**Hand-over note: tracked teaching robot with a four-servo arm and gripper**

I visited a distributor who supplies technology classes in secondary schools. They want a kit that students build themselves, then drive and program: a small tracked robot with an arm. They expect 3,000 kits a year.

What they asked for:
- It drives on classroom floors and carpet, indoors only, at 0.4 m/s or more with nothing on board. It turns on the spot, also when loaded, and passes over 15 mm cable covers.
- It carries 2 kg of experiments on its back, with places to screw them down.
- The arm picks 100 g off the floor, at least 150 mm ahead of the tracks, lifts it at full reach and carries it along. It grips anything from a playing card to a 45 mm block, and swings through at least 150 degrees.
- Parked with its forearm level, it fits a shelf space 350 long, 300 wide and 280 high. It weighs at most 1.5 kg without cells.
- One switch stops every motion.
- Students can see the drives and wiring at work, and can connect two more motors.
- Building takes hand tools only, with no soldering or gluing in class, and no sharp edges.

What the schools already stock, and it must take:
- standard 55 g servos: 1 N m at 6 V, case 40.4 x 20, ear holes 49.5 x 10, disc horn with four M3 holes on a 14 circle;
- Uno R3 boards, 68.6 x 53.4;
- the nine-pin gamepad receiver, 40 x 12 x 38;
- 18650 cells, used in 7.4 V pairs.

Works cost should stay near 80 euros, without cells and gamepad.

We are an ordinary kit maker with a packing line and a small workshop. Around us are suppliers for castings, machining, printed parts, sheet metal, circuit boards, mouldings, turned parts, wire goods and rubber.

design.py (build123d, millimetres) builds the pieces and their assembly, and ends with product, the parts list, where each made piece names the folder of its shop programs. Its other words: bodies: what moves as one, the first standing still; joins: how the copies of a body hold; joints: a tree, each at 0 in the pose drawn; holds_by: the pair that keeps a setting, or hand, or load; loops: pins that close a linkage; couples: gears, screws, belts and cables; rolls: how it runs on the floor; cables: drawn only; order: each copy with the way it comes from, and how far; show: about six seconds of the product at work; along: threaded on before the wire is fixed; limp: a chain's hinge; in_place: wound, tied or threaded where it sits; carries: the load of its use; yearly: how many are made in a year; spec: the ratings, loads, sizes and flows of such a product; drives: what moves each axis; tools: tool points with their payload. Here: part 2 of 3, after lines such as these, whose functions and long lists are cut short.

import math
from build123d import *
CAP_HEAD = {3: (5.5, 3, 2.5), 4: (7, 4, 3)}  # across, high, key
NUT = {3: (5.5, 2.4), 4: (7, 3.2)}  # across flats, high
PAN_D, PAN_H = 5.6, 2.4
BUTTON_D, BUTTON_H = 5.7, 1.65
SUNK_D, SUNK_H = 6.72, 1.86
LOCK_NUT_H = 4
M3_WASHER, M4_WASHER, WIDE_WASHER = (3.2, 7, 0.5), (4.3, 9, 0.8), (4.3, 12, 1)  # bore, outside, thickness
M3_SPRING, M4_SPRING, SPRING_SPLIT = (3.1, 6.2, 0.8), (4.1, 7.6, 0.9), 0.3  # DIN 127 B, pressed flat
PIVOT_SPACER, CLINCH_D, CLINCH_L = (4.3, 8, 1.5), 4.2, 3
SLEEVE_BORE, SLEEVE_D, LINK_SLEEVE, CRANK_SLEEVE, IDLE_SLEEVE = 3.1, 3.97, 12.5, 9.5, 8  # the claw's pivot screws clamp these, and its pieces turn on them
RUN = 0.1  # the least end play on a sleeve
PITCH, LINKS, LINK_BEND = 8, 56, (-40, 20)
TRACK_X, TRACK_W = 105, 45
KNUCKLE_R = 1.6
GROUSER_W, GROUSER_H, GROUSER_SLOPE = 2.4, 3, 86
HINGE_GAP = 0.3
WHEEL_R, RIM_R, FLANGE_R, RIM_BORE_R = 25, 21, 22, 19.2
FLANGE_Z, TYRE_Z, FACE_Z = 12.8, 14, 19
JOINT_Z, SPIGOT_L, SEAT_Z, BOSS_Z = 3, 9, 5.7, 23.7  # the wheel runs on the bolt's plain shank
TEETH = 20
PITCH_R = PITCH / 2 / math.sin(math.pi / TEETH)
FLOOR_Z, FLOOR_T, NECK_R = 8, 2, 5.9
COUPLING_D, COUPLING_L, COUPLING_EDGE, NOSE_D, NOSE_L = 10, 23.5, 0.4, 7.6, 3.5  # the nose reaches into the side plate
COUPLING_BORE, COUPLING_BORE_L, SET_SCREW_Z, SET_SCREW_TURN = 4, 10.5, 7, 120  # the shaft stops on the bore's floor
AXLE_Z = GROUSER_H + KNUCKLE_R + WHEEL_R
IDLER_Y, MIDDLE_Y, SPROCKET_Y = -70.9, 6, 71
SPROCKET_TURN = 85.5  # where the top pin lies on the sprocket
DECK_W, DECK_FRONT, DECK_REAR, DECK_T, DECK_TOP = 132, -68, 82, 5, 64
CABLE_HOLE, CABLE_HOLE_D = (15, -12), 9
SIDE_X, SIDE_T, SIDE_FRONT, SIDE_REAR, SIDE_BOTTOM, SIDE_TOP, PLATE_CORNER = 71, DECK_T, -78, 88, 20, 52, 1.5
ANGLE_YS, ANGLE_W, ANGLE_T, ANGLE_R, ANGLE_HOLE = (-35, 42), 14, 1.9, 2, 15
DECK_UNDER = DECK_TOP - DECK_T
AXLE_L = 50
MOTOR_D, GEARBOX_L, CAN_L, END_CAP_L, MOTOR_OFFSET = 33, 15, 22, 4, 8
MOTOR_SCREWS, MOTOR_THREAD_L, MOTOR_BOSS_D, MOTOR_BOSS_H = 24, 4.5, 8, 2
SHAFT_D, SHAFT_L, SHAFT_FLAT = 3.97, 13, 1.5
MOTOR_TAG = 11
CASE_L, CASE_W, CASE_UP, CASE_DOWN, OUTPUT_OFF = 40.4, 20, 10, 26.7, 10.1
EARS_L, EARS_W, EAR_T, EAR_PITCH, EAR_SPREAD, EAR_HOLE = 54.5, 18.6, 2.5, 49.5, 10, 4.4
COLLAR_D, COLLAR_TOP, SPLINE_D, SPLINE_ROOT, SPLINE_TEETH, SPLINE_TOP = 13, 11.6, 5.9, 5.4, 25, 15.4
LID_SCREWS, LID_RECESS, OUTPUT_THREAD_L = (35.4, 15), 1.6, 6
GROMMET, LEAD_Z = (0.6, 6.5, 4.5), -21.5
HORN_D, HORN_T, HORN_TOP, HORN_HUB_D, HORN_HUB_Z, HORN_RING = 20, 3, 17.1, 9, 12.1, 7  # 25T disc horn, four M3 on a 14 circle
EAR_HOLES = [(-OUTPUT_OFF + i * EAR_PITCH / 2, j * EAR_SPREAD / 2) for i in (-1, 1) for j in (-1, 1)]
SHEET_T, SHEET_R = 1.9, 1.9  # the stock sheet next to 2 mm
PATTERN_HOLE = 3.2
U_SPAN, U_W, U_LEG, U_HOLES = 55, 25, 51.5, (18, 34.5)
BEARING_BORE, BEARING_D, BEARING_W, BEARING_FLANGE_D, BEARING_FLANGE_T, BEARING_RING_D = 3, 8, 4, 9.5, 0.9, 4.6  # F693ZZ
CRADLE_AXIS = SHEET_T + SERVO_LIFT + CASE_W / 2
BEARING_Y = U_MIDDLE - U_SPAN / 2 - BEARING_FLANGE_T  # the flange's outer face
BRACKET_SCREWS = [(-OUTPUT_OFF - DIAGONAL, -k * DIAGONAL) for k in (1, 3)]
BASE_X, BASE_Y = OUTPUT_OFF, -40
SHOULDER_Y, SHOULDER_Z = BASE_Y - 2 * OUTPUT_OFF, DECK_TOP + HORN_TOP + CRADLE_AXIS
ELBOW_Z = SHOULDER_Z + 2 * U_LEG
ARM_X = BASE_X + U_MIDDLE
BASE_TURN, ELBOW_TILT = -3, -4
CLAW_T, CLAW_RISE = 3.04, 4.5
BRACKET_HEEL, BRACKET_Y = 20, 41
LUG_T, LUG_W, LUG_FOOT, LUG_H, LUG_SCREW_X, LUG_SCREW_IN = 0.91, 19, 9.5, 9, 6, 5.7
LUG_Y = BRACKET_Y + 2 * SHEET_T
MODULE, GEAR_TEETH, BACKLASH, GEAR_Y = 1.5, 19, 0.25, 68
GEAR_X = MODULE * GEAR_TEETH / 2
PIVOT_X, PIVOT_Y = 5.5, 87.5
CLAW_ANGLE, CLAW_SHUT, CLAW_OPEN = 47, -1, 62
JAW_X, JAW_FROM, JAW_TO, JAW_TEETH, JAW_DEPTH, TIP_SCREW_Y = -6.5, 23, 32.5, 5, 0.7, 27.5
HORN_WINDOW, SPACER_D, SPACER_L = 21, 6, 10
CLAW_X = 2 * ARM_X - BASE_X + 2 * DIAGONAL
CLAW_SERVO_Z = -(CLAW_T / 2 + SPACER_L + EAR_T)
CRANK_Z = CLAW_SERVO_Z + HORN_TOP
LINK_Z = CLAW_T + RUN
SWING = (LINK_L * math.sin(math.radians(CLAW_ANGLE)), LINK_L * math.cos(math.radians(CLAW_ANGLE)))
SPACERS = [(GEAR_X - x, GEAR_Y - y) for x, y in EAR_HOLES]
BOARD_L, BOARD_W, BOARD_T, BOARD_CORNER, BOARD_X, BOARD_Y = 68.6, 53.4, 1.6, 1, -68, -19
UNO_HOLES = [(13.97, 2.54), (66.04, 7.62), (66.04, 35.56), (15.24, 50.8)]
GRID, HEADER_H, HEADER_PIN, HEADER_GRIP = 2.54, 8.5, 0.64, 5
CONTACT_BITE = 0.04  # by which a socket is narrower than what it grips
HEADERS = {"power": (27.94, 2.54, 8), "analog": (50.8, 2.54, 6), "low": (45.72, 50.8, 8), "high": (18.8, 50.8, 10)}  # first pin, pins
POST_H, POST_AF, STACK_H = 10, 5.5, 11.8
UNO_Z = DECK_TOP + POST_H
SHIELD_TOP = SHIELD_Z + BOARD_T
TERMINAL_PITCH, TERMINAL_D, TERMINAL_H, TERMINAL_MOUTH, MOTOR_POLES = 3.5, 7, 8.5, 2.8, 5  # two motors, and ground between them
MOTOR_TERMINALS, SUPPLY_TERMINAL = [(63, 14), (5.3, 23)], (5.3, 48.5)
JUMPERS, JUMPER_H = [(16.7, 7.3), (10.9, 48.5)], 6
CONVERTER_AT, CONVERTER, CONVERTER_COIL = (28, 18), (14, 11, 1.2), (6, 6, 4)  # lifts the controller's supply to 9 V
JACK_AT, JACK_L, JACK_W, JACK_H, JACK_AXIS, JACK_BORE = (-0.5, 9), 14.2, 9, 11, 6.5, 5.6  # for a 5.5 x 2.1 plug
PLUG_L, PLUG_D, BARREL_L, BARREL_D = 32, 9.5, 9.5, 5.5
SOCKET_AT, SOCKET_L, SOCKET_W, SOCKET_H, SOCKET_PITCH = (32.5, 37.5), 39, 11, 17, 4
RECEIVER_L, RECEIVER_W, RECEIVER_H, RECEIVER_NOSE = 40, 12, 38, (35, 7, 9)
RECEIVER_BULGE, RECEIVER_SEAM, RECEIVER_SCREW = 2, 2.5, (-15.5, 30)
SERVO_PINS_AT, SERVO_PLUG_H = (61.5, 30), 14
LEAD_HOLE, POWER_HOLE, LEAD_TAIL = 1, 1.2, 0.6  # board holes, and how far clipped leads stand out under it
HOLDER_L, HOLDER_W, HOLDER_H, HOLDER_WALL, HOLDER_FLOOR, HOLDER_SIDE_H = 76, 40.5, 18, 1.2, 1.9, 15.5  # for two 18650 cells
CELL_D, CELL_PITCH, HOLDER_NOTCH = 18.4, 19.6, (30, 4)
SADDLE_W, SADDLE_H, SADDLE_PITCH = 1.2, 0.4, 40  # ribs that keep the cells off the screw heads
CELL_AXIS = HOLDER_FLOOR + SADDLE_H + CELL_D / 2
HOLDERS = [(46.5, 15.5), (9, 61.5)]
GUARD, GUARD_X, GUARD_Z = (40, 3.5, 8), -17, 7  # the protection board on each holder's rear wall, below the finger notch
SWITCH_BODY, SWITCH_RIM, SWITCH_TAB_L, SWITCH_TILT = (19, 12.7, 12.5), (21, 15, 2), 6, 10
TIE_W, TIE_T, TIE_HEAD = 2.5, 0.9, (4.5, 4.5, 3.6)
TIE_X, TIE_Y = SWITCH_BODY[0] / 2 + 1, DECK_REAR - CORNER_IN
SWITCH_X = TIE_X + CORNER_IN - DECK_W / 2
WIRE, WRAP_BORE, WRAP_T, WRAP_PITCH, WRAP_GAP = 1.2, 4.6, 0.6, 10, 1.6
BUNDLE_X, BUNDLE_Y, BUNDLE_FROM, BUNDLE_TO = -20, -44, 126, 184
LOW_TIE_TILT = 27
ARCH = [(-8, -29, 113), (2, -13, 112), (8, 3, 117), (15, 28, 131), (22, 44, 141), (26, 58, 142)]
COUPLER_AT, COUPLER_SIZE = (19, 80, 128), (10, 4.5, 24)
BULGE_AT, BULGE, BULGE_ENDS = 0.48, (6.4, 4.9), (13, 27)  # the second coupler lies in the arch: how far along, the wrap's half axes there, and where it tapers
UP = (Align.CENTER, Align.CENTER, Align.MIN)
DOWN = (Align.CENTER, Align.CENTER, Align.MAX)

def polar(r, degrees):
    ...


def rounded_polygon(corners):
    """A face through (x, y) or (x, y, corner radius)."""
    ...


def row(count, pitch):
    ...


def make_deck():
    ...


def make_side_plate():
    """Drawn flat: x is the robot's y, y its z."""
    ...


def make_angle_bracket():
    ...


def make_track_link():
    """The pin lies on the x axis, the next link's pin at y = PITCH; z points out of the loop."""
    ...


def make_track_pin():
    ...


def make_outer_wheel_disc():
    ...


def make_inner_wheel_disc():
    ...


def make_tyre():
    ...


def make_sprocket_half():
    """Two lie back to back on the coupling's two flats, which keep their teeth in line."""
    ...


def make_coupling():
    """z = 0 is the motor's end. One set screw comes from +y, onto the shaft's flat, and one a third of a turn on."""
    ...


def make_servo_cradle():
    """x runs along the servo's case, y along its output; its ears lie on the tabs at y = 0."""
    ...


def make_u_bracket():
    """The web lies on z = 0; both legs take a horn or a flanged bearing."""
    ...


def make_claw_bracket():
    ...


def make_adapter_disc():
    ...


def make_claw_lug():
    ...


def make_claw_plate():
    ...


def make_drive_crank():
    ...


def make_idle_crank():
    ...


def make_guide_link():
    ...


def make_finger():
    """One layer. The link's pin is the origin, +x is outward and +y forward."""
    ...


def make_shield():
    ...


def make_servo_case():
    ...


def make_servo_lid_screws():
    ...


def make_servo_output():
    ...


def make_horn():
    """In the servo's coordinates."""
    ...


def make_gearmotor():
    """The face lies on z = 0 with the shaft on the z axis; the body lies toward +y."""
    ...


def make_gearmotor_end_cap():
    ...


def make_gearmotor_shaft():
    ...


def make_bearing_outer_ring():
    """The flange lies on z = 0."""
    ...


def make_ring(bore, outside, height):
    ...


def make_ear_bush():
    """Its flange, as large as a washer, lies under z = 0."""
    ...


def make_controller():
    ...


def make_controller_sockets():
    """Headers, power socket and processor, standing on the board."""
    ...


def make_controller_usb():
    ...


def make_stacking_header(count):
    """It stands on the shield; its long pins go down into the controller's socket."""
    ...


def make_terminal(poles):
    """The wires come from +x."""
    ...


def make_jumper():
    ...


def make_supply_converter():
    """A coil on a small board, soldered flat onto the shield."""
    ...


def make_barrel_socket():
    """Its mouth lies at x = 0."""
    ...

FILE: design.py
def make_barrel_plug():
    r = PLUG_D / 2
    ribs = [(r - 1.2 - 0.2 * k - 0.5 * (k % 2), z + k * 1.5) for k in range(8) for z in (PLUG_L - 12, PLUG_L - 10.5)]
    with BuildPart() as plug:
        with BuildSketch(Plane.XZ):
            Polygon((0, 0), (1.05, 0), (1.05, -BARREL_L), (BARREL_D / 2, -BARREL_L), (BARREL_D / 2, 0), (r - 0.5, 0), (r, 0.5), (r, PLUG_L - 15), *ribs, (0, PLUG_L), align=None)
        revolve(axis=Axis.Z)
    return plug.part


def make_receiver_socket():
    with BuildPart() as socket:
        with BuildSketch():
            RectangleRounded(SOCKET_L, SOCKET_W, 1.5)
        extrude(amount=SOCKET_H)
        with BuildSketch(Plane.XY.offset(SOCKET_H)):
            RectangleRounded(RECEIVER_NOSE[0], RECEIVER_NOSE[1] - CONTACT_BITE, 2)
        extrude(amount=-RECEIVER_NOSE[2] - 0.5, mode=Mode.SUBTRACT)
        with GridLocations(SOCKET_PITCH, 0, 9, 1):
            Cylinder(0.4, BOARD_T + LEAD_TAIL, align=DOWN)
    return socket.part


def make_receiver():
    """Two shells; the front one bulges."""
    x, y = RECEIVER_L / 2, RECEIVER_W / 2
    with BuildPart() as receiver:
        with BuildSketch() as outline:
            with BuildLine():
                Polyline((-x, -y), (-x, y), (x, y), (x, -y))
                ThreePointArc((x, -y), (0, -y - RECEIVER_BULGE), (-x, -y))
            make_face()
            fillet(outline.vertices(), 1.5)
        extrude(amount=RECEIVER_H)
        fillet(receiver.edges().group_by(Axis.Z)[-1], 0.8)
        with BuildSketch(Plane.XZ.offset(-RECEIVER_SEAM)):  # seam
            Rectangle(RECEIVER_L + 1, RECEIVER_H + 1, align=(Align.CENTER, Align.MIN))
            Rectangle(RECEIVER_L - 1, RECEIVER_H - 0.5, align=(Align.CENTER, Align.MIN), mode=Mode.SUBTRACT)
        extrude(amount=0.15, both=True, mode=Mode.SUBTRACT)
        with BuildSketch():
            RectangleRounded(*RECEIVER_NOSE[:2], 2)
        extrude(amount=-RECEIVER_NOSE[2])
        with Locations((0, 0, 14)):  # grip grooves at both ends
            with Locations(*[(x, 0, z) for x in row(2, RECEIVER_L) for z in row(4, 6)]):
                Box(0.8, RECEIVER_W, 0.8, mode=Mode.SUBTRACT)
        with Locations(Location((RECEIVER_SCREW[0], y, RECEIVER_SCREW[1]), (-90, 0, 0))):  # the sunk screw that holds the shells together
            Hole(2, 2.5)
            Box(2.4, 0.5, 6.4, mode=Mode.SUBTRACT)
            Box(0.5, 2.4, 6.4, mode=Mode.SUBTRACT)
    return receiver.part


def make_receiver_lamp():
    with BuildPart() as lamp:
        Cylinder(1.5, 1.4, align=UP)
        fillet(lamp.edges().group_by(Axis.Z)[-1], 1.1)
    return lamp.part


def make_pin_header(across, along):
    with BuildPart() as pins:
        Box(across * GRID, along * GRID, GRID, align=UP)
        with Locations((0, 0, -BOARD_T - LEAD_TAIL)):
            with GridLocations(GRID, GRID, across, along):
                Box(HEADER_PIN, HEADER_PIN, BOARD_T + LEAD_TAIL + HEADER_H, align=UP)
    return pins.part


def make_servo_plug():
    with BuildPart() as plug:
        Box(3 * GRID + 0.2, GRID - 0.1, SERVO_PLUG_H, align=UP)
        chamfer(plug.edges().filter_by(Axis.Z).group_by(Axis.Y)[0], 0.6)
        with GridLocations(GRID, 0, 3, 1):
            Box(HEADER_PIN - CONTACT_BITE, HEADER_PIN, HEADER_H - 2, align=UP, mode=Mode.SUBTRACT)
    return plug.part


def make_lead_coupler():
    """A servo's plug in the socket of its extension."""
    width, thick, length = COUPLER_SIZE
    with BuildPart() as coupler:
        Box(width, thick, length - 6)
        chamfer(coupler.edges().filter_by(Axis.Z), 0.5)
        Box(width - 2, GRID, length)
    return coupler.part


def make_cell_holder():
    inner = HOLDER_L - 3
    with BuildPart() as tray:
        with BuildSketch(Plane.YZ):
            RectangleRounded(HOLDER_W, HOLDER_H, 2, align=(Align.CENTER, Align.MIN))
        extrude(amount=HOLDER_L / 2, both=True)
        with Locations((0, 0, HOLDER_SIDE_H)):
            Box(inner, HOLDER_W, HOLDER_H, align=UP, mode=Mode.SUBTRACT)
        with Locations(*[(0, y, HOLDER_FLOOR) for y in row(2, CELL_PITCH)]):
            Box(inner, HOLDER_W - CELL_PITCH - 2 * HOLDER_WALL + 0.2, HOLDER_H, align=UP, mode=Mode.SUBTRACT)
        with Locations(*[(x, 0, HOLDER_FLOOR) for x in row(2, SADDLE_PITCH)]):
            Box(SADDLE_W, HOLDER_W - HOLDER_WALL, SADDLE_H, align=UP)
        with BuildSketch(Plane.XZ):  # room for fingers
            with Locations((0, HOLDER_SIDE_H)):
                Trapezoid(HOLDER_NOTCH[0], HOLDER_NOTCH[1], 65, rotation=180, align=(Align.CENTER, Align.MIN))
        extrude(amount=HOLDER_W, both=True, mode=Mode.SUBTRACT)
        with Locations(*[(0, y, HOLDER_FLOOR) for y in row(2, CELL_PITCH)]):
            CounterSinkHole(PATTERN_HOLE / 2, SUNK_D / 2, counter_sink_angle=90)
        with Locations(*[Location((x, y, CELL_AXIS), (0, 90, 0)) for x in row(2, HOLDER_L) for y in row(2, CELL_PITCH)]):
            Cylinder(4, 1.2, mode=Mode.SUBTRACT)
            Cylinder(1.2, 4, mode=Mode.SUBTRACT)
        with Locations(*[(x, 0, 7) for x in row(2, HOLDER_L)]):
            Box(1.2, 1.2, 9, mode=Mode.SUBTRACT)
    return tray.part


def make_holder_eyelets():
    x = HOLDER_L / 2
    with BuildPart() as eyelets:
        with Locations(*[Location((side * (x - 1.05), y, CELL_AXIS), (0, 90 * side, 0)) for side in (1, -1) for y in row(2, CELL_PITCH)]):
            Cylinder(1.2, 0.9)
            with Locations((0, 0, 0.45)):
                Cylinder(2.2, 0.5, align=UP)
            with Locations((0, 0, -0.45)):
                Cylinder(3, 0.8, align=DOWN)
            Hole(0.8)
    return eyelets.part


def make_holder_springs():
    free = 9
    coil = Helix(pitch=free / 4, height=free, radius=4.8, cone_angle=-12)
    with BuildPart() as spring:
        with BuildSketch(Plane(coil @ 0, z_dir=coil % 0)):
            Circle(0.35)
        sweep(path=coil, is_frenet=True)
    with BuildPart() as springs:
        with Locations(*[Location((side * (HOLDER_L / 2 - 1.85), -side * CELL_PITCH / 2, CELL_AXIS), (0, -90 * side, 0)) for side in (1, -1)]):
            add(spring.part)
    return springs.part


def make_protection_board():
    """In its sleeve, in the holder's coordinates."""
    with BuildPart() as board:
        with Locations((GUARD_X, HOLDER_W / 2, GUARD_Z)):
            Box(*GUARD, align=(Align.CENTER, Align.MIN, Align.CENTER))
        chamfer(board.edges().filter_by(Axis.X), 0.5)
    return board.part


def make_switch_housing():
    """The rim's back lies on z = 0."""
    with BuildPart() as housing:
        Box(*SWITCH_RIM, align=UP)
        chamfer(housing.edges().group_by(Axis.Z)[-1], 0.5)
        Box(*SWITCH_BODY, align=DOWN)
        with Locations((0, 0, -4)):
            Box(SWITCH_BODY[0] - 4, SWITCH_BODY[1] - 2.5, 8, align=UP, mode=Mode.SUBTRACT)
        with Locations(Rot(90, 0, 0)):
            Cylinder(0.65, SWITCH_BODY[1] - 1, mode=Mode.SUBTRACT)
        with Locations((0, 0, -SWITCH_BODY[2]), (7, 0, -SWITCH_BODY[2])):
            Box(0.8, 4.8, SWITCH_TAB_L, align=DOWN)
    return housing.part


def make_switch_rocker():
    r = SWITCH_BODY[0] / 2 - 2.2
    with BuildPart() as rocker:
        with BuildSketch(Plane.XZ):
            Circle(r)
            Polygon((0, 3.4), (-r, 4.6), (-r, -1.5), (r, -1.5), (r, 4.6), align=None, mode=Mode.INTERSECT)
        extrude(amount=SWITCH_BODY[1] / 2 - 1.4, both=True)
        with Locations(Rot(90, 0, 0)):
            Cylinder(0.6, SWITCH_BODY[1] - 1.1)
    return rocker.part


def make_switch_tie():
    """Round the switch and through the deck; z = 0 is the deck's underside."""
    height = DECK_T + SWITCH_BODY[1]
    with BuildPart() as tie:
        with BuildSketch(Plane.XZ):
            with Locations((0, height / 2)):
                RectangleRounded(SWITCH_BODY[0] + 2 * TIE_T, height + 2 * TIE_T, TIE_T)
                Rectangle(SWITCH_BODY[0], height, mode=Mode.SUBTRACT)
        extrude(amount=TIE_W / 2, both=True)
        with Locations((-TIE_X, 0, 0)):
            Box(*TIE_HEAD, align=DOWN)
    return tie.part


def make_arm_tie(tilt=0):
    """Through a hole of the leg and round the bundle, whose middle is the origin."""
    r = WRAP_BORE / 2 + WRAP_T
    x, y = ARM_X - U_SPAN / 2 - BUNDLE_X, (SHOULDER_Y - BUNDLE_Y) / math.cos(math.radians(tilt)) + TIE_T / 2
    with BuildPart() as tie:
        with BuildSketch():
            for grow, mode in ((TIE_T, Mode.ADD), (0, Mode.SUBTRACT)):
                far = r + grow
                add(rounded_polygon([(x - grow, y - grow), (x + SHEET_T + 0.3 + grow, y - grow), (far, -r, far), (far, far, far), (x - grow, far, far)]), mode=mode)
        extrude(amount=TIE_W / 2, both=True)
        with Locations(Location((0, r + TIE_T / 2, 0), (-90, 0, 0))):
            Box(*TIE_HEAD, align=UP)
    return tie.part


def swell(t, path):
    """1 over the coupler in the arch, falling to 0 on both sides."""
    return min(max((BULGE_ENDS[1] - abs(t - BULGE_AT) * path.length) / (BULGE_ENDS[1] - BULGE_ENDS[0]), 0), 1)


def across_path(path, t):
    along = path % t
    return Plane(path @ t, x_dir=Vector(1, 0, 0) - along * along.X, z_dir=along)


def make_spiral_wrap(points, bulged=False):
    """A band wound round the line through the points."""
    path = Spline(*points)
    steps = round(path.length / WRAP_PITCH * 8)
    sections = []
    for k in range(steps + 1):
        frame, (u, v) = across_path(path, k / steps), polar(1, 45 * k)
        a, b = [(WRAP_BORE + WRAP_T) / 2 + bulged * swell(k / steps, path) * (half - WRAP_BORE / 2) for half in BULGE]
        out = frame.x_dir * u / a + frame.y_dir * v / b
        sections.append(Plane(frame.from_local_coords((a * u, b * v, 0)), x_dir=out, z_dir=frame.z_dir.cross(out)))
    with BuildPart() as wrap:
        for plane in sections:
            with BuildSketch(plane):
                Rectangle(WRAP_T, WRAP_PITCH - WRAP_GAP)
        loft()
    return wrap.part


# ================================================================ bought: fasteners
def make_cap_screw(d, length):
    across, high, key = CAP_HEAD[d]
    with BuildPart() as screw:
        Cylinder(across / 2, high, align=UP)
        chamfer(screw.edges().group_by(Axis.Z)[-1], d / 12)
        Cylinder(d / 2, length, align=DOWN)
        with BuildSketch(Plane.XY.offset(high)):
            RegularPolygon(key / 2, 6, major_radius=False)
        extrude(amount=-0.55 * high, mode=Mode.SUBTRACT)
    return screw.part


def make_pan_screw(length):
    with BuildPart() as screw:
        Cylinder(PAN_D / 2, PAN_H, align=UP)
        fillet(screw.edges().group_by(Axis.Z)[-1], 1.3)
        Cylinder(1.5, length, align=DOWN)
        with Locations((0, 0, PAN_H)):
            Box(2.8, 0.7, 2.6, mode=Mode.SUBTRACT)
            Box(0.7, 2.8, 2.6, mode=Mode.SUBTRACT)
    return screw.part


def make_button_screw(length):
    with BuildPart() as screw:
        Cylinder(BUTTON_D / 2, BUTTON_H, align=UP)
        fillet(screw.edges().group_by(Axis.Z)[-1], 1.4)
        Cylinder(1.5, length, align=DOWN)
        with BuildSketch(Plane.XY.offset(BUTTON_H)):
            RegularPolygon(1, 6, major_radius=False)
        extrude(amount=-1.1, mode=Mode.SUBTRACT)
    return screw.part


def make_sunk_screw(length):
    with BuildPart() as screw:
        Cone(1.5, SUNK_D / 2, SUNK_H, align=DOWN)
        Cylinder(1.5, length, align=DOWN)
        with BuildSketch():
            RegularPolygon(1, 6, major_radius=False)
        extrude(amount=-1.1, mode=Mode.SUBTRACT)
    return screw.part


def make_spring_washer(bore, outside, height):
    with BuildPart() as washer:
        Cylinder(outside / 2, height, align=UP)
        Hole(bore / 2)
        with Locations(Location((outside / 2, 0, height / 2), (30, 0, 0))):
            Box(outside, SPRING_SPLIT, 4 * height, mode=Mode.SUBTRACT)
    return washer.part


def make_set_screw():
    with BuildPart() as screw:
        Cylinder(1.5, 3, align=DOWN)
        chamfer(screw.edges().group_by(Axis.Z)[0], 0.35)
        with BuildSketch():
            RegularPolygon(0.75, 6, major_radius=False)
        extrude(amount=-1.2, mode=Mode.SUBTRACT)
    return screw.part


def make_hexagon(d, flats, high, collar=0):
    """A nut, a nut with a nylon collar, or a post."""
    with BuildPart() as nut:
        with BuildSketch():
            RegularPolygon(flats / 2, 6, major_radius=False)
        extrude(amount=high)
        if collar:
            Cylinder(flats / 2 - 0.15, collar, align=UP)
            fillet(nut.edges().group_by(Axis.Z)[-1], 0.5)
        Hole(d / 2)
    return nut.part


# ================================================================ where things stand
def track_pins():
    """(y, z) of each pin: round the sprocket, along the floor, round the idler and back over the road wheel."""
    pins = [(SPROCKET_Y + y, AXLE_Z + z) for y, z in (polar(PITCH_R, SPROCKET_TURN - 360 * k / TEETH) for k in range(TEETH // 2 + 1))]

    def step(heading):
        pins.append((pins[-1][0] + PITCH * math.cos(heading), pins[-1][1] + PITCH * math.sin(heading)))

    def tangent(wheel_y):
        y, z = wheel_y - pins[-1][0], AXLE_Z - pins[-1][1]
        return math.atan2(z, y) + math.asin(min((WHEEL_R + KNUCKLE_R) / math.hypot(y, z), 1))

    while pins[-1][0] > IDLER_Y:
        step(math.pi + math.asin(min(pins[-1][1] - GROUSER_H, 0.3) / PITCH))
    while tangent(IDLER_Y) > tangent(MIDDLE_Y):
        step(tangent(IDLER_Y))
    while pins[-1][0] < MIDDLE_Y:
        step(tangent(MIDDLE_Y))
    (y0, z0), (y1, z1), left = pins[-1], pins[0], LINKS + 1 - len(pins)
    return pins + [(y0 + (y1 - y0) * k / left, z0 + (z1 - z0) * k / left) for k in range(1, left)]


SIDES = (1, -1)
PINS = track_pins()
HEADINGS = [math.degrees(math.atan2(v - z, u - y)) for (y, z), (u, v) in zip(PINS, PINS[1:] + PINS[:1])]
FLIP = Rot(180, 0, 0)


def outward(side, x, y, z):
    """z points out of that side of the robot, and y up."""
    return Plane((side * x, y, z), x_dir=(0, side, 0), z_dir=(side, 0, 0)).location


def in_claw(side, x, y, z, angle=0):
    """A flat piece of the claw; those on the right are turned over."""
    return CLAW * Pos(side * x, y, z + CLAW_T * (side < 0)) * Rot(0, 90 - 90 * side, 0) * Rot(0, 0, -angle)


LINK_PLACES = [Location((side * TRACK_X, y, z), (heading, 0, 0)) for side in SIDES for (y, z), heading in zip(PINS, HEADINGS)]
WHEELS = [outward(side, TRACK_X, y, AXLE_Z) for side in SIDES for y in (IDLER_Y, MIDDLE_Y)]
AXLES = [outward(side, SIDE_X, y, AXLE_Z) for side in SIDES for y in (IDLER_Y, MIDDLE_Y)]
MOTORS = [outward(side, SIDE_X, SPROCKET_Y, AXLE_Z) for side in SIDES]
SHAFTS = [place * Rot(0, 0, side * (SPROCKET_TURN - 90) + 180 / TEETH) for side, place in zip(SIDES, MOTORS)]
SPROCKETS = [place * Pos(0, 0, TRACK_X - SIDE_X) for place in SHAFTS]
COUPLINGS = [place * Pos(0, 0, -FLOOR_Z - COUPLING_L) for place in SPROCKETS]
SET_SCREWS = [place * Rot(0, 0, turn) * Pos(0, tip + 3, SET_SCREW_Z) * Rot(-90, 0, 0) for place in COUPLINGS for turn, tip in ((0, SHAFT_FLAT), (SET_SCREW_TURN, SHAFT_D / 2))]
ANGLES = [Location((side * SIDE_X, y, DECK_UNDER), (180, 0, 90 - 90 * side)) for side in SIDES for y in ANGLE_YS]
SIDE_BOLTS = [outward(side, SIDE_X, y, DECK_UNDER - ANGLE_HOLE) for side in SIDES for y in ANGLE_YS]
MOTOR_BOLTS = [place * Pos(x, MOTOR_OFFSET, SIDE_T) for place in MOTORS for x in row(2, MOTOR_SCREWS)]
DECK_BOLTS = [Pos(side * (SIDE_X - ANGLE_HOLE), y, DECK_TOP) for side in SIDES for y in ANGLE_YS]
HOLDER_SCREWS = [Pos(x, y + k, DECK_TOP) for x, y in HOLDERS for k in row(2, CELL_PITCH)]
POSTS = [Pos(BOARD_X + x, BOARD_Y + y, DECK_TOP) for x, y in UNO_HOLES]  # the last only props the board: a header leaves no room for a head
UNO = Pos(BOARD_X, BOARD_Y, UNO_Z)
SHIELD = Pos(BOARD_X, BOARD_Y, SHIELD_TOP)
RECEIVER = SHIELD * Pos(*SOCKET_AT, SOCKET_H)
PLUG = SHIELD * Pos(*JACK_AT, JACK_AXIS) * Rot(0, -90, 0)
SERVO_PLUGS = [SHIELD * Pos(SERVO_PINS_AT[0], SERVO_PINS_AT[1] + y, GRID) for y in row(4, GRID)]
SWITCH = Location((SWITCH_X, DECK_REAR, DECK_TOP + SWITCH_BODY[1] / 2), (-90, 0, 0))
ARCH_PATH = Spline(*ARCH)
COUPLERS = [Plane(COUPLER_AT, x_dir=(1, 0.4, 0), z_dir=(-0.4, 1, -0.9)).location, across_path(ARCH_PATH, BULGE_AT).location]

TURRET = Pos(BASE_X, BASE_Y) * Rot(0, 0, BASE_TURN) * Pos(-BASE_X, -BASE_Y)
FOREARM = TURRET * Pos(0, SHOULDER_Y, ELBOW_Z) * Rot(ELBOW_TILT, 0, 0) * Pos(0, -SHOULDER_Y, -ELBOW_Z)
CLAW = FOREARM * Pos(CLAW_X, SHOULDER_Y, ELBOW_Z + CLAW_RISE) * FLIP
SERVOS = [Pos(BASE_X, BASE_Y, DECK_TOP),
          TURRET * Plane((BASE_X, SHOULDER_Y, SHOULDER_Z), x_dir=(0, -1, 0), z_dir=(1, 0, 0)).location,
          FOREARM * Plane((2 * ARM_X - BASE_X, SHOULDER_Y, ELBOW_Z), x_dir=(0, 1, 0), z_dir=(-1, 0, 0)).location,
          CLAW * Pos(GEAR_X, GEAR_Y, CLAW_SERVO_Z) * Rot(0, 0, 180)]
HORNS = [place * Rot(0, 0, turn) for place, turn in zip(SERVOS, (45 + BASE_TURN, 0, ELBOW_TILT, -CLAW_ANGLE))]
CRADLES = [place * Pos(-OUTPUT_OFF, CRADLE_AXIS, 0) * Rot(90, 0, 0) for place in SERVOS[1:3]]
PIVOTS = [place * Pos(0, 0, BEARING_Y) for place in SERVOS[1:3]]
WEB = TURRET * Pos(ARM_X, SHOULDER_Y, SHOULDER_Z + U_LEG)
EARS = [place * Pos(x, y) for place in SERVOS for x, y in EAR_HOLES]
LOW_TIE = TURRET * Pos(BUNDLE_X, BUNDLE_Y, SHOULDER_Z + U_HOLES[0] + (BUNDLE_Y - SHOULDER_Y) * math.tan(math.radians(LOW_TIE_TILT))) * Rot(LOW_TIE_TILT, 0, 0)
HORN_SCREWS = [place * Rot(0, 0, 90 * k) * Pos(HORN_RING, 0, HORN_TOP + t) for place, t in zip(HORNS, (SHEET_T, SHEET_T, SHEET_T, CLAW_T)) for k in range(4)]
BRACKET = FOREARM * Location((CLAW_X, SHOULDER_Y - BRACKET_Y - SHEET_T, ELBOW_Z - CRADLE_AXIS - SHEET_T), (0, 0, -90))
ROOT_SCREWS = [CLAW * Pos(0, BRACKET_Y, z) * Rot(90, 0, 0) for z in row(2, 2 * HORN_RING)]
LUG_SCREWS = [CLAW * Pos(x, LUG_Y + LUG_SCREW_IN) for x in row(2, 2 * LUG_SCREW_X)]
GUIDE_PIVOTS = [CLAW * Pos(side * PIVOT_X, PIVOT_Y) for side in SIDES]
LINK_PINS = [CLAW * Pos(side * (PIVOT_X + SWING[0]), PIVOT_Y + SWING[1]) for side in SIDES]
CRANK_PINS = [CLAW * Pos(side * (GEAR_X + SWING[0]), GEAR_Y + SWING[1]) for side in SIDES]
TIPS = [place * Pos(0, TIP_SCREW_Y) for place in LINK_PINS]
IDLE_PIVOT = CLAW * Pos(-GEAR_X, GEAR_Y)
LINK_FACE, CRANK_FACE = LINK_SLEEVE / 2, CRANK_Z + CLAW_T + 2 * RUN


def over(z):
    return Pos(0, 0, z)


def under(z):
    return Pos(0, 0, z) * FLIP


if __name__ == "__main__":
    link, pin, tyre, half, angle = make_track_link(), make_track_pin(), make_tyre(), make_sprocket_half(), make_angle_bracket()
    side_plate, outer_disc, inner_disc, coupling = make_side_plate(), make_outer_wheel_disc(), make_inner_wheel_disc(), make_coupling()
    cradle, u_bracket, lug, guide_link, finger = make_servo_cradle(), make_u_bracket(), make_claw_lug(), make_guide_link(), make_finger()
    case, lid_screws, output, horn = make_servo_case(), make_servo_lid_screws(), make_servo_output(), make_horn()
    motor, end_cap, shaft = make_gearmotor(), make_gearmotor_end_cap(), make_gearmotor_shaft()
    holder, eyelets, springs, guard = make_cell_holder(), make_holder_eyelets(), make_holder_springs(), make_protection_board()
    terminal, header, servo_plug = make_terminal(MOTOR_POLES), make_stacking_header(8), make_servo_plug()
    jumper, jumper_pins, coupler = make_jumper(), make_pin_header(1, 2), make_lead_coupler()
    outer_ring, inner_ring = make_bearing_outer_ring(), make_ring(BEARING_BORE, BEARING_RING_D, BEARING_W)
    m3_washer, m4_washer, wide_washer = make_ring(*M3_WASHER), make_ring(*M4_WASHER), make_ring(*WIDE_WASHER)
    standoff, pivot_spacer, spacer = make_ring(3, CLINCH_D, CLINCH_L), make_ring(*PIVOT_SPACER), make_ring(3, SPACER_D, SPACER_L)

    link_sleeve, crank_sleeve, ear_bush = make_ring(SLEEVE_BORE, SLEEVE_D, LINK_SLEEVE), make_ring(SLEEVE_BORE, SLEEVE_D, CRANK_SLEEVE), make_ear_bush()
    m3_nut, m4_nut, lock_nut, post = make_hexagon(3, *NUT[3]), make_hexagon(4, *NUT[4]), make_hexagon(3, *NUT[3], LOCK_NUT_H), make_hexagon(3, POST_AF, POST_H)
    m3_spring, m4_spring = make_spring_washer(*M3_SPRING), make_spring_washer(*M4_SPRING)
    pan = {length: make_pan_screw(length) for length in (6, 8, 10, 14, 16, 18)}
    button = {length: make_button_screw(length) for length in (5, 6, 8)}
    sunk = {length: make_sunk_screw(length) for length in (8, 12)}
    cap = {size: make_cap_screw(*size) for size in ((3, 8), (4, 10), (4, 14), (4, 16), (4, AXLE_L))}
    set_screw = make_set_screw()
    headers = {name: SHIELD * Pos(x + (count - 1) * GRID / 2, y) for name, (x, y, count) in HEADERS.items()}
    assembly = Compound(children=[
        Pos(0, 0, DECK_UNDER) * make_deck(),  # Deck-1
        *[outward(1, x, 0, 0) * side_plate for x in (SIDE_X, -SIDE_X - SIDE_T)],  # Side plate
        *[place * angle for place in ANGLES],  # Angle bracket
        *[place * over(SIDE_T + WIDE_WASHER[2] + M4_SPRING[2]) * cap[4, 14] for place in SIDE_BOLTS],  # Side bolt
        *[place * over(SIDE_T + WIDE_WASHER[2]) * m4_spring for place in SIDE_BOLTS],  # Side spring washer
        *[place * over(SIDE_T) * wide_washer for place in SIDE_BOLTS],  # Side washer
        *[place * under(-ANGLE_T) * m4_nut for place in SIDE_BOLTS],  # Side nut
        *[place * over(WIDE_WASHER[2] + M4_SPRING[2]) * cap[4, 16] for place in DECK_BOLTS],  # Deck bolt
        *[place * over(WIDE_WASHER[2]) * m4_spring for place in DECK_BOLTS],  # Deck spring washer
        *[place * wide_washer for place in DECK_BOLTS],  # Deck washer
        *[place * under(-DECK_T - ANGLE_T) * m4_nut for place in DECK_BOLTS],  # Deck nut

        *[place * motor for place in MOTORS],  # Gearmotor
        *[place * end_cap for place in MOTORS],  # Gearmotor end cap
        *[place * shaft for place in SHAFTS],  # Gearmotor shaft
        *[place * m3_washer for place in MOTOR_BOLTS],  # Motor washer
        *[place * over(M3_WASHER[2]) * m3_spring for place in MOTOR_BOLTS],  # Motor spring washer
        *[place * over(M3_WASHER[2] + M3_SPRING[2]) * pan[10] for place in MOTOR_BOLTS],  # Motor screw
        *[place * coupling for place in COUPLINGS],  # Coupling
        *[place * set_screw for place in SET_SCREWS],  # Set screw
        *[place * turn * half for place in SPROCKETS for turn in (FLIP, Rot())],  # Sprocket half
        *[place * over(FLOOR_Z) * m4_washer for place in SPROCKETS],  # Sprocket washer
        *[place * over(FLOOR_Z + M4_WASHER[2]) * m4_spring for place in SPROCKETS],  # Sprocket spring washer
        *[place * over(FLOOR_Z + M4_WASHER[2] + M4_SPRING[2]) * cap[4, 10] for place in SPROCKETS],  # Sprocket screw

        *[place * outer_disc for place in WHEELS],  # Outer wheel disc
        *[place * FLIP * inner_disc for place in WHEELS],  # Inner wheel disc
        *[place * turn * over(TYRE_Z) * tyre for place in WHEELS for turn in (FLIP, Rot())],  # Tyre
        *[place * over(SEAT_Z + HINGE_GAP) * cap[4, AXLE_L] for place in WHEELS],  # Axle bolt
        *[place * over(SIDE_T + WIDE_WASHER[2] + NUT[4][1]) * m4_washer for place in AXLES],  # Axle washer
        *[place * over(SIDE_T + WIDE_WASHER[2]) * m4_nut for place in AXLES],  # Axle jam nut
        *[place * face * wide_washer for place in AXLES for face in (FLIP, over(SIDE_T))],  # Axle wide washer
        *[place * under(-WIDE_WASHER[2]) * m4_spring for place in AXLES],  # Axle spring washer
        *[place * under(-WIDE_WASHER[2] - M4_SPRING[2]) * m4_nut for place in AXLES],  # Axle nut
        *[place * link for place in LINK_PLACES],  # Track link
        *[outward(side, TRACK_X + TRACK_W / 2, y, z) * pin for side in SIDES for y, z in PINS],  # Track pin

        *[place * case for place in SERVOS],  # Servo case
        *[place * lid_screws for place in SERVOS],  # Servo lid screws
        *[place * output for place in HORNS],  # Servo output
        *[place * horn for place in HORNS],  # Horn
        *[place * over(HORN_TOP) * pan[6] for place in HORNS],  # Spline screw
        *[place * button[5] for place in HORN_SCREWS[:12]],  # Horn screw
        *[place * button[6] for place in HORN_SCREWS[12:]],  # Claw horn screw
        *[place * over(EAR_T) * m3_washer for place in EARS[:12]],  # Ear washer
        *[place * ear_bush for place in EARS[12:]],  # Ear bush
        *[place * over(EAR_T + M3_WASHER[2]) * pan[14] for place in EARS[:4]],  # Base servo screw
        *[place * under(-DECK_T) * m3_washer for place in EARS[:4]],  # Base servo washer
        *[place * under(-DECK_T - M3_WASHER[2]) * lock_nut for place in EARS[:4]],  # Base servo nut
        *[place * over(EAR_T + M3_WASHER[2]) * pan[8] for place in EARS[4:12]],  # Ear screw
        *[place * under(-SHEET_T) * m3_nut for place in EARS[4:12]],  # Ear nut
        *[place * cradle for place in CRADLES],  # Servo cradle
        *[WEB * turn * u_bracket for turn in (FLIP, Rot())],  # U bracket
        *[WEB * Pos(x, 0, -SHEET_T) * FLIP * pan[8] for x in row(2, 2 * HORN_RING)],  # Web screw
        *[WEB * Pos(x, 0, SHEET_T) * lock_nut for x in row(2, 2 * HORN_RING)],  # Web nut
        *[place * outer_ring for place in PIVOTS],  # Bearing outer ring
        *[place * inner_ring for place in PIVOTS],  # Bearing inner ring
        *[place * under(BEARING_W + CLINCH_L) * standoff for place in PIVOTS],  # Bearing standoff
        *[place * FLIP * cap[3, 8] for place in PIVOTS],  # Bearing screw

        BRACKET * make_claw_bracket(),  # Claw bracket-1
        *[CRADLES[1] * Pos(x, y, SHEET_T) * button[8] for x, y in BRACKET_SCREWS],  # Bracket screw
        *[CRADLES[1] * Pos(x, y) * under(-SHEET_T) * m3_nut for x, y in BRACKET_SCREWS],  # Bracket nut
        CLAW * Pos(0, LUG_Y) * Rot(90, 0, 0) * make_adapter_disc(),  # Adapter disc-1
        *[CLAW * Rot(0, turn, 0) * Pos(0, LUG_Y, CLAW_T / 2) * Rot(0, 0, -90) * lug for turn in (180, 0)],  # Claw lug
        *[place * button[8] for place in ROOT_SCREWS],  # Root screw
        *[place * under(-2 * SHEET_T - LUG_T) * m3_nut for place in ROOT_SCREWS],  # Root nut
        *[place * over(CLAW_T / 2 + LUG_T) * pan[8] for place in LUG_SCREWS],  # Lug screw
        *[place * under(-CLAW_T / 2 - LUG_T) * Rot(0, 0, 30) * m3_nut for place in LUG_SCREWS],  # Lug nut
        CLAW * over(-CLAW_T / 2) * make_claw_plate(),  # Claw plate-1
        *[CLAW * Pos(x, y) * under(-CLAW_T / 2) * spacer for x, y in SPACERS],  # Servo spacer
        *[CLAW * Pos(x, y, CLAW_T / 2) * button[8] for x, y in SPACERS[:2]],  # Spacer screw
        *[CLAW * Pos(x, y, CLAW_T / 2) * sunk[8] for x, y in SPACERS[2:]],  # Sunk spacer screw
        *[place * under(-M3_WASHER[2]) * m3_spring for place in EARS[12:]],  # Claw spring washer
        *[place * under(-M3_WASHER[2] - M3_SPRING[2]) * pan[8] for place in EARS[12:]],  # Claw servo screw
        in_claw(1, GEAR_X, GEAR_Y, CRANK_Z, CLAW_ANGLE) * make_drive_crank(),  # Drive crank-1
        in_claw(-1, GEAR_X, GEAR_Y, CRANK_Z, CLAW_ANGLE) * make_idle_crank(),  # Idle crank-1
        *[in_claw(side, PIVOT_X, PIVOT_Y, z, CLAW_ANGLE) * guide_link for side in SIDES for z in (-LINK_Z - CLAW_T, LINK_Z)],  # Guide link
        *[in_claw(side, PIVOT_X + SWING[0], PIVOT_Y + SWING[1], z) * finger for side in SIDES for z in (-CLAW_T, 0)],  # Finger
        *[place * turn * over(CLAW_T / 2) * pivot_spacer for place in GUIDE_PIVOTS for turn in (FLIP, Rot())],  # Pivot spacer
        IDLE_PIVOT * over(CLAW_T / 2) * pivot_spacer,  # Pivot spacer-5
        *[place * under(LINK_FACE) * link_sleeve for place in GUIDE_PIVOTS + LINK_PINS],  # Link sleeve
        *[place * under(CRANK_FACE) * crank_sleeve for place in CRANK_PINS],  # Crank sleeve
        IDLE_PIVOT * under(CRANK_FACE) * make_ring(SLEEVE_BORE, SLEEVE_D, IDLE_SLEEVE),  # Idle sleeve-1
        *[place * over(LINK_FACE) * pan[18] for place in GUIDE_PIVOTS + LINK_PINS],  # Link screw
        *[place * under(-LINK_FACE) * lock_nut for place in GUIDE_PIVOTS + LINK_PINS],  # Link nut
        *[place * over(CRANK_FACE) * pan[16] for place in CRANK_PINS],  # Crank screw
        IDLE_PIVOT * over(CRANK_FACE) * pan[14],  # Idle crank screw-1
        *[place * under(CRANK_FACE - z) * lock_nut for place, z in zip(CRANK_PINS + [IDLE_PIVOT], (CRANK_SLEEVE, CRANK_SLEEVE, IDLE_SLEEVE))],  # Crank nut
        *[place * over(CLAW_T) * pan[10] for place in TIPS],  # Tip screw
        *[place * under(-CLAW_T) * m3_nut for place in TIPS],  # Tip nut

        *[place * post for place in POSTS],  # Post
        *[place * under(-DECK_T) * m3_washer for place in POSTS],  # Post washer
        *[place * under(-DECK_T - M3_WASHER[2]) * m3_spring for place in POSTS],  # Post spring washer
        *[place * under(-DECK_T - M3_WASHER[2] - M3_SPRING[2]) * pan[10] for place in POSTS],  # Post screw
        *[place * over(POST_H + BOARD_T) * pan[6] for place in POSTS[:3]],  # Board screw
        UNO * make_controller(),  # Controller-1
        UNO * make_controller_sockets(),  # Controller sockets-1
        UNO * make_controller_usb(),  # Controller USB socket-1
        SHIELD * over(-BOARD_T) * make_shield(),  # Shield-1
        *[headers[name] * header for name in ("power", "low")],  # Stacking header 8
        headers["analog"] * make_stacking_header(6),  # Stacking header 6-1
        headers["high"] * make_stacking_header(10),  # Stacking header 10-1
        *[SHIELD * Pos(*at) * Rot(0, 0, turn) * terminal for at, turn in zip(MOTOR_TERMINALS, (0, 180))],  # Motor terminal
        SHIELD * Pos(*SUPPLY_TERMINAL) * Rot(0, 0, 180) * make_terminal(2),  # Supply terminal-1
        *[SHIELD * Pos(*at) * jumper_pins for at in JUMPERS],  # Jumper pins
        SHIELD * Pos(*JUMPERS[0], GRID) * jumper,  # Supply jumper-1
        SHIELD * Pos(*JUMPERS[1], GRID) * jumper,  # Mode jumper-1
        SHIELD * Pos(*CONVERTER_AT) * make_supply_converter(),  # Supply converter-1
        SHIELD * Pos(*JACK_AT) * make_barrel_socket(),  # Barrel socket-1
        PLUG * make_barrel_plug(),  # Barrel plug-1
        SHIELD * Pos(*SOCKET_AT) * make_receiver_socket(),  # Receiver socket-1
        RECEIVER * make_receiver(),  # Receiver-1
        RECEIVER * Pos(0, RECEIVER_SEAM, RECEIVER_H) * make_receiver_lamp(),  # Receiver lamp-1
        SHIELD * Pos(*SERVO_PINS_AT) * make_pin_header(3, 4),  # Servo pins-1
        *[place * servo_plug for place in SERVO_PLUGS],  # Servo plug
        *[Pos(x, y, DECK_TOP) * holder for x, y in HOLDERS],  # Cell holder
        *[Pos(x, y, DECK_TOP) * eyelets for x, y in HOLDERS],  # Holder eyelets
        *[Pos(x, y, DECK_TOP) * springs for x, y in HOLDERS],  # Holder springs
        *[Pos(x, y, DECK_TOP) * guard for x, y in HOLDERS],  # Protection board
        *[place * over(HOLDER_FLOOR) * sunk[12] for place in HOLDER_SCREWS],  # Holder screw
        *[place * under(-DECK_T) * m3_washer for place in HOLDER_SCREWS],  # Holder washer
        *[place * under(-DECK_T - M3_WASHER[2]) * lock_nut for place in HOLDER_SCREWS],  # Holder nut
        SWITCH * make_switch_housing(),  # Power switch-1
        SWITCH * Rot(0, SWITCH_TILT, 0) * make_switch_rocker(),  # Switch rocker-1
        Pos(SWITCH_X, TIE_Y, DECK_UNDER) * make_switch_tie(),  # Switch tie-1
        TURRET * Pos(BUNDLE_X, BUNDLE_Y, ELBOW_Z - U_HOLES[1]) * make_arm_tie(),  # Arm tie-1
        LOW_TIE * make_arm_tie(LOW_TIE_TILT),  # Shoulder tie-1
        TURRET * Pos(BUNDLE_X, BUNDLE_Y) * make_spiral_wrap([(0, 0, BUNDLE_FROM), (0, 0, BUNDLE_TO)]),  # Arm spiral wrap-1
        Location() * make_spiral_wrap(ARCH, bulged=True),  # Arch spiral wrap-1
        *[place * coupler for place in COUPLERS],  # Lead coupler
    ])


# ================================================================ the product
def copies(name, *numbers):
    return [f"{name}-{n}" for n in numbers]


def span(name, first, last):
    return copies(name, *range(first, last + 1))


def point(place, *local):
    return [round(v, 3) for v in (place * Pos(*local or (0, 0, 0))).position]


def axis(place, z=1):
    return [round(v, 4) for v in Plane(place).z_dir * z]


def turned(place, way):
    return [round(v, 5) for v in (place * Pos(*way)).position - place.position]


def put(names, way, travel=30):
    return {"put": names if isinstance(names, list) else [names], "from": list(way), "travel": travel}


def put_on(place, *steps):
    """Steps whose ways turn with that part of the arm."""
    return [step | {"from": turned(place, step["from"])} if "from" in step else step for step in steps]


def bought(name, finish="stainless steel", **more):
    return {"bought": name, "finish": finish, **more}


def tapped(d, start, end):
    return {"male": False, "d": d, "pitch": {3: 0.5, 4: 0.7}[d], "from": list(start), "to": list(end)}


def hinge(name, on, moves, at, way, limits=None):
    return {"name": name, "type": "hinge", "on": on, "moves": moves, "at": at, "axis": list(way), **({"range": limits} if limits else {})}


def wire(points, finish, d):
    """points: (body, place). The wire runs smoothly through them."""
    at = [Vector(p) for _, p in points]
    ways = [((at[min(k + 1, len(at) - 1)] - p).normalized() if k + 1 < len(at) else Vector()) + ((p - at[k - 1]).normalized() if k else Vector())
            for k, p in enumerate(at)]
    return {"d": d, "finish": finish, "through": [[body, [round(v, 2) for v in p], [round(v, 3) for v in way.normalized()]] for (body, _), p, way in zip(points, at, ways)]}


def flat_lead(points, colours=("#f07818 plastic", "#d01c14 plastic", "#4a2418 plastic")):
    """points: (body, place, the way across the lead). Signal, supply and ground lie side by side."""
    return [wire([(body, Vector(p) + Vector(across).normalized() * k) for body, p, across in points], colour, WIRE) for k, colour in zip(row(3, WIRE), colours)]


X, Y, Z = (1, 0, 0), (0, 1, 0), (0, 0, 1)
LEFT, RIGHT, FRONT, REAR, TOP, BOTTOM = X, (-1, 0, 0), (0, -1, 0), Y, Z, (0, 0, -1)
RED, BLACK = "#d01c14 plastic", "black plastic"
CLAW_UP = turned(FOREARM, Z)
EXTENSION = ("white plastic", RED, BLACK)
HANDS = ("left", "right")
SEATED = TEETH // 2 - 1
HANGING = [k for k in range(LINKS) if k != SEATED]
BENDS = [(HEADINGS[k] - HEADINGS[k - 1] + 180) % 360 - 180 for k in range(LINKS)]


def link_body(n, k):
    return f"{HANDS[n]} sprocket" if k % LINKS == SEATED else f"{HANDS[n]} track link {k % LINKS + 1}"


def link_parts(n, k):
    return [f"Track link-{n * LINKS + k + 1}", f"Track pin-{n * LINKS + k + 1}"]


def driven(pitches):
    move = {"roll": pitches * PITCH, **{name: round(math.degrees(pitches * PITCH / (WHEEL_R + KNUCKLE_R)), 1) for name in ROAD_WHEELS}}
    for n, hand in enumerate(HANDS):
        move |= {f"{hand} track": pitches * 360 / TEETH, **{link_body(n, k): round(BENDS[k - pitches] - BENDS[k], 3) for k in HANGING}}
    return {"move": move, "seconds": 0.12, "steady": True}


def lead_start(n, body, across):
    return [(body, point(SERVOS[n], OUTPUT_OFF + out, 0, LEAD_Z), across) for out in (GROMMET[0], GROMMET[0] + 4)]


def on_arm(body, at, across=X):
    place = FOREARM if body == "forearm" else TURRET
    return body, point(place, *at), turned(place, across)


def down_the_arm(layer):
    return [on_arm("upper arm", (BUNDLE_X, BUNDLE_Y + layer * WIRE, z)) for z in (BUNDLE_TO + 5, BUNDLE_TO - 5, BUNDLE_FROM + 5, BUNDLE_FROM - 3)]


def in_the_arch(layer, first=0, last=1):
    """The leads above and below part round the coupler on the middle one."""
    stops = [t / 20 for t in range(21) if first <= t / 20 <= last]
    return [("chassis", across_path(ARCH_PATH, t).from_local_coords((0, -layer * (WIRE + swell(t, ARCH_PATH) * COUPLER_SIZE[1] / 2), 0)), across_path(ARCH_PATH, t).x_dir) for t in stops]


def over_the_arch(layer, last=1):
    return [on_arm("turret", (-15, -37, 115 + layer * WIRE))] + in_the_arch(layer, 0, last)


def at_coupler(n, way):
    """Into the coupler (-1) or out of it (+1)."""
    return [("chassis", point(COUPLERS[n], 0, 0, way * (COUPLER_SIZE[2] / 2 + z)), turned(COUPLERS[n], X)) for z in (0, 4)[::way]]


def into_plug(n):
    return [("chassis", point(SERVO_PLUGS[n], 0, 0, SERVO_PLUG_H + z), X) for z in (4, 0)]


def on_chassis(*points):
    return [("chassis", p) for p in points]


def motor_wire(n, side, tag):
    x, y, z = point(MOTORS[side < 0], side * tag * MOTOR_TAG, MOTOR_OFFSET, -GEARBOX_L - CAN_L - END_CAP_L - 3)
    u, v = (CABLE_HOLE[0] + polar(2.6, 90 + 60 * n)[0], CABLE_HOLE[1] + polar(2.6, 90 + 60 * n)[1])
    end = point(SHIELD * Pos(*MOTOR_TERMINALS[0]), 0, row(MOTOR_POLES, TERMINAL_PITCH)[(4, 3, 1, 0)[n]], TERMINAL_MOUTH)
    return wire(on_chassis((x, y, z), (x - side * 6, y - 4, z + 2 + 2 * tag), (u - 4 + side * 3, 30, 45 + n), (u, v + 12, 47 + n), (u, v, 57), (u, v, 66),
                           (u + 10, v - n / 2, 74), (38 + n, -7 - 1.8 * n, 79), (37 + 1.8 * n, -1 - 1.2 * n, 91), (22 + n, 7, 93 + 2 * n),  # round the turret's sweep
                           (10 - n, 6 - 1.5 * n, 93 + 2 * n), (end[0] + 7, end[1] + n / 2, end[2] + n / 2), end), RED if tag > 0 else BLACK, 2)


def holder_end(n, y, out=0):
    return (HOLDERS[n][0] - HOLDER_L / 2 - out, HOLDERS[n][1] + y * CELL_PITCH / 2, DECK_TOP + CELL_AXIS)


def guard_end(n, out=0):
    return (HOLDERS[n][0] + GUARD_X - GUARD[0] / 2 - out, HOLDERS[n][1] + (HOLDER_W + GUARD[1]) / 2, DECK_TOP + GUARD_Z)


def supply_end(pole, out=0):
    return point(SHIELD, SUPPLY_TERMINAL[0] - out, SUPPLY_TERMINAL[1] + pole * TERMINAL_PITCH / 2, TERMINAL_MOUTH)


def switch_tab(x, out=0):
    return point(SWITCH, x, 0, -SWITCH_BODY[2] - SWITCH_TAB_L - out)


def plug_end(z, out=0):
    return point(PLUG, z, 0, PLUG_L + out)


SERVO = "hobby servo standard 55 g, metal gears, potentiometer, 6 V, 1 N m, 300 mm lead"
GEARMOTOR = "gear motor 33 mm, 12 V, 300 rpm, stalls at 0.35 N m and 2 A, with suppression capacitor"
CONTROLLER = "controller module Uno R3, ATmega328P, 7 to 12 V"
HOLDER = "battery holder for 2 18650 cells, 7.4 V 2.6 Ah, with two-cell protection board 10 A that wakes without a charger, leads"
RADIO = "gamepad receiver 2.4 GHz, 3.3 V"
ROCKER = "rectangular rocker switch 21 x 15, 1-pole, 6 A"
BEARING = "flanged ball bearing F693ZZ, 3 x 8 x 4"
BLUE_GREY, BLACK_PAINT = "#5d6f8f plastic", "black paint"


def servo_parts(n):
    return [f"Servo case-{n}", f"Servo lid screws-{n}", f"Servo output-{n}"]


def servo_output(n):
    return [f"Servo output-{n}", f"Horn-{n}", f"Spline screw-{n}", *(span("Horn screw", 4 * n - 3, 4 * n) if n < 4 else span("Claw horn screw", 1, 4))]


def servo_mount(n):
    """The case in its cradle, with the cradle's pivot."""
    return [f"Servo case-{n + 1}", f"Servo lid screws-{n + 1}", f"Servo cradle-{n}", *span("Ear washer", 4 * n + 1, 4 * n + 4), *span("Ear screw", 4 * n - 3, 4 * n),
            *span("Ear nut", 4 * n - 3, 4 * n), f"Bearing inner ring-{n}", f"Bearing standoff-{n}", f"Bearing screw-{n}"]


def side_steps(n):
    """One side plate with its drive, wheels and track."""
    out, inward, pair = (LEFT, RIGHT, (1, 2)) if n == 1 else (RIGHT, LEFT, (3, 4))
    steps = [put(f"Side plate-{n}", out), *[put(copies(name, *pair), out) for name in ("Side washer", "Side spring washer", "Side bolt")],
             put(copies("Side nut", *pair), inward, 10), put([f"Gearmotor-{n}", f"Gearmotor end cap-{n}", f"Gearmotor shaft-{n}"], inward, 16),
             *[put(copies(name, *pair), out) for name in ("Motor washer", "Motor spring washer", "Motor screw")],
             put(f"Coupling-{n}", out), *[put(f"Set screw-{k}", axis(SET_SCREWS[k - 1])) for k in pair],
             *[put(half, out, 40) for half in copies("Sprocket half", *pair)], *[put(f"{name}-{n}", out) for name in SPROCKET_END]]
    for k in pair:
        steps += [{"group": f"wheel {k}", "steps": [
            {"put": [f"Inner wheel disc-{k}"]}, put(f"Tyre-{2 * k - 1}", inward), put(f"Outer wheel disc-{k}", out), put(f"Tyre-{2 * k}", out), put(f"Axle bolt-{k}", out, 70),
            put(f"Axle washer-{k}", inward), put(f"Axle jam nut-{k}", inward), put(f"Axle wide washer-{2 * k}", inward)]},
            put(f"@wheel {k}", out), *[put(part, inward, 15) for part in (f"Axle wide washer-{2 * k - 1}", f"Axle spring washer-{k}", f"Axle nut-{k}")]]
    first = LINKS * (n - 1)
    for k in range(first, first + LINKS):
        steps.append(put(f"Track link-{k + 1}", axis(LINK_PLACES[k]), 8))
        if k > first:
            steps.append(put(f"Track pin-{k + 1}", out, 50))
    return steps + [put(f"Track pin-{first + 1}", out, 50)]


def cradle_group(n, place, inward):
    """The standoff is clinched in from inside the cradle."""
    return {"group": f"cradle {n}", "steps": put_on(place, {"put": [f"Servo cradle-{n}"]}, put(f"Bearing standoff-{n}", inward, 10))}


def servo_steps(n, inward, out):
    """The servo drops into its cradle."""
    return [put(servo_parts(n + 1), TOP), put(span("Ear washer", 4 * n + 1, 4 * n + 4), inward), put(span("Ear screw", 4 * n - 3, 4 * n), inward),
            put(span("Ear nut", 4 * n - 3, 4 * n), out, 40), put(f"Horn-{n + 1}", inward)]


def pivot_steps(n, inward, out):
    """The U bracket is fastened to the standoff on one side and to the horn on the other. Its legs give 0.5 under 6 N, which takes up the scatter of the bends."""
    return [put(f"Bearing screw-{n}", out), put(f"Spline screw-{n + 1}", inward), put(span("Horn screw", 4 * n + 1, 4 * n + 4), inward)]


ON_SHIELD = ["Stacking header 8-1", "Stacking header 8-2", "Stacking header 6-1", "Stacking header 10-1", "Motor terminal-1", "Motor terminal-2", "Supply terminal-1",
             "Barrel socket-1", "Receiver socket-1", "Servo pins-1", "Jumper pins-1", "Jumper pins-2", "Supply converter-1"]
SPROCKET_END = ["Sprocket washer", "Sprocket spring washer", "Sprocket screw"]
CLAW_LINKS = ["left upper link", "left lower link", "right upper link", "right lower link"]
ROAD_WHEELS = ["left idler", "left road wheel", "right idler", "right road wheel"]
SERVO_DRIVE = {"rated": 0.5, "peak": 1, "speed": 350, "brake": False}  # at 6 V; rated is half of stall
TRACK_DRIVE = {"rated": 0.1, "peak": 0.2, "speed": 1100, "brake": False}  # what the 12 V motor gives on 7.4 V: 0.49 m/s

product = {
    "name": "Tracked robot kit with a four-servo arm and gripper",
    "yearly": 3000,
    "pieces": {
        "Deck": {"folder": "deck", "material": "acrylic", "finish": "clear"},
        "Side plate": {"folder": "side_plate", "material": "acrylic", "finish": "clear"},
        # All sheet-metal parts are tumbled, the painted ones before painting.
        "Angle bracket": {"folder": "angle_bracket", "material": "stainless steel 304", "finish": "stainless steel"},
        "Track link": {"folder": "track_link", "material": "acetal (POM)", "finish": "black plastic"},
        "Track pin": {"folder": "track_pin", "material": "cold-heading steel C10C", "finish": "zinc steel"},
        "Outer wheel disc": {"folder": "outer_wheel_disc", "material": "ABS", "finish": BLUE_GREY},
        "Inner wheel disc": {"folder": "inner_wheel_disc", "material": "ABS", "finish": "black plastic"},
        "Tyre": {"folder": "tyre", "material": "TPE", "finish": "black rubber"},
        "Sprocket half": {"folder": "sprocket_half", "material": "ABS", "finish": BLUE_GREY},
        "Coupling": {"folder": "coupling", "material": "brass C360", "finish": "brass"},
        "Servo cradle": {"folder": "servo_cradle", "material": "aluminium 5052-H32", "finish": BLACK_PAINT},
        "U bracket": {"folder": "u_bracket", "material": "aluminium 5052-H32", "finish": BLACK_PAINT},
        "Claw bracket": {"folder": "claw_bracket", "material": "aluminium 5052-H32", "finish": BLACK_PAINT},
        "Adapter disc": {"folder": "adapter_disc", "material": "aluminium 5052-H32", "finish": "aluminium"},
        "Claw lug": {"folder": "claw_lug", "material": "stainless steel 304", "finish": "stainless steel"},
        "Claw plate": {"folder": "claw_plate", "material": "aluminium 5052-H32", "finish": "aluminium"},
        "Drive crank": {"folder": "drive_crank", "material": "aluminium 5052-H32", "finish": "aluminium"},
        "Idle crank": {"folder": "idle_crank", "material": "aluminium 5052-H32", "finish": "aluminium"},
        "Guide link": {"folder": "guide_link", "material": "aluminium 5052-H32", "finish": "aluminium"},
        "Finger": {"folder": "finger", "material": "aluminium 5052-H32", "finish": "aluminium"},
        "Shield": {"folder": "shield", "material": "FR4", "finish": "black plastic"},

        "Servo case": bought(SERVO, BLACK, material="PA6-GF30", grams=53.4),
        "Servo lid screws": bought(SERVO, "nickel", material="steel", grams=0.4),
        "Servo output": bought(SERVO, "brass", material="brass", grams=1.2, threads=[tapped(3, (0, 0, SPLINE_TOP), (0, 0, SPLINE_TOP - OUTPUT_THREAD_L))]),
        "Horn": bought("servo disc horn 25T, 20 mm", "aluminium", material="aluminium", grams=2.4,
                       threads=[tapped(3, (*polar(HORN_RING, 90 * k), HORN_TOP), (*polar(HORN_RING, 90 * k), HORN_TOP - HORN_T)) for k in range(4)]),
        "Gearmotor": bought(GEARMOTOR, "zinc steel", material="steel", grams=93,
                            threads=[tapped(3, (x, MOTOR_OFFSET, 0), (x, MOTOR_OFFSET, -MOTOR_THREAD_L)) for x in row(2, MOTOR_SCREWS)]),
        "Gearmotor end cap": bought(GEARMOTOR, BLACK, material="PA6", grams=5),
        "Gearmotor shaft": bought(GEARMOTOR, "steel", material="steel", grams=2),
        "Bearing outer ring": bought(BEARING, "steel", material="steel", grams=0.7),
        "Bearing inner ring": bought(BEARING, "steel", material="steel", grams=0.3),

        "Controller": bought(CONTROLLER, "#16306e plastic", material="FR4", grams=14),
        "Controller sockets": bought(CONTROLLER, BLACK, material="PA6", grams=8),
        "Controller USB socket": bought(CONTROLLER, "nickel", material="steel", grams=3),
        **{f"Stacking header {n}": bought(f"stacking header, socket connector 1x{n}, 2.54 mm pitch", BLACK, material="PBT-GF30", grams=0.12 * n) for n in (6, 8, 10)},
        "Motor terminal": bought("terminal block, 5 poles, pcb 3.50 mm, 300 V, 10 A", "#1878d8 plastic", material="PA6", grams=3),
        "Supply terminal": bought("terminal block, 2 poles, pcb 3.50 mm, 300 V, 10 A", "#1878d8 plastic", material="PA6", grams=1.2),
        "Jumper pins": bought("header connector 1x2, 2.54 mm pitch, straight", BLACK, material="PBT-GF30", grams=0.15),
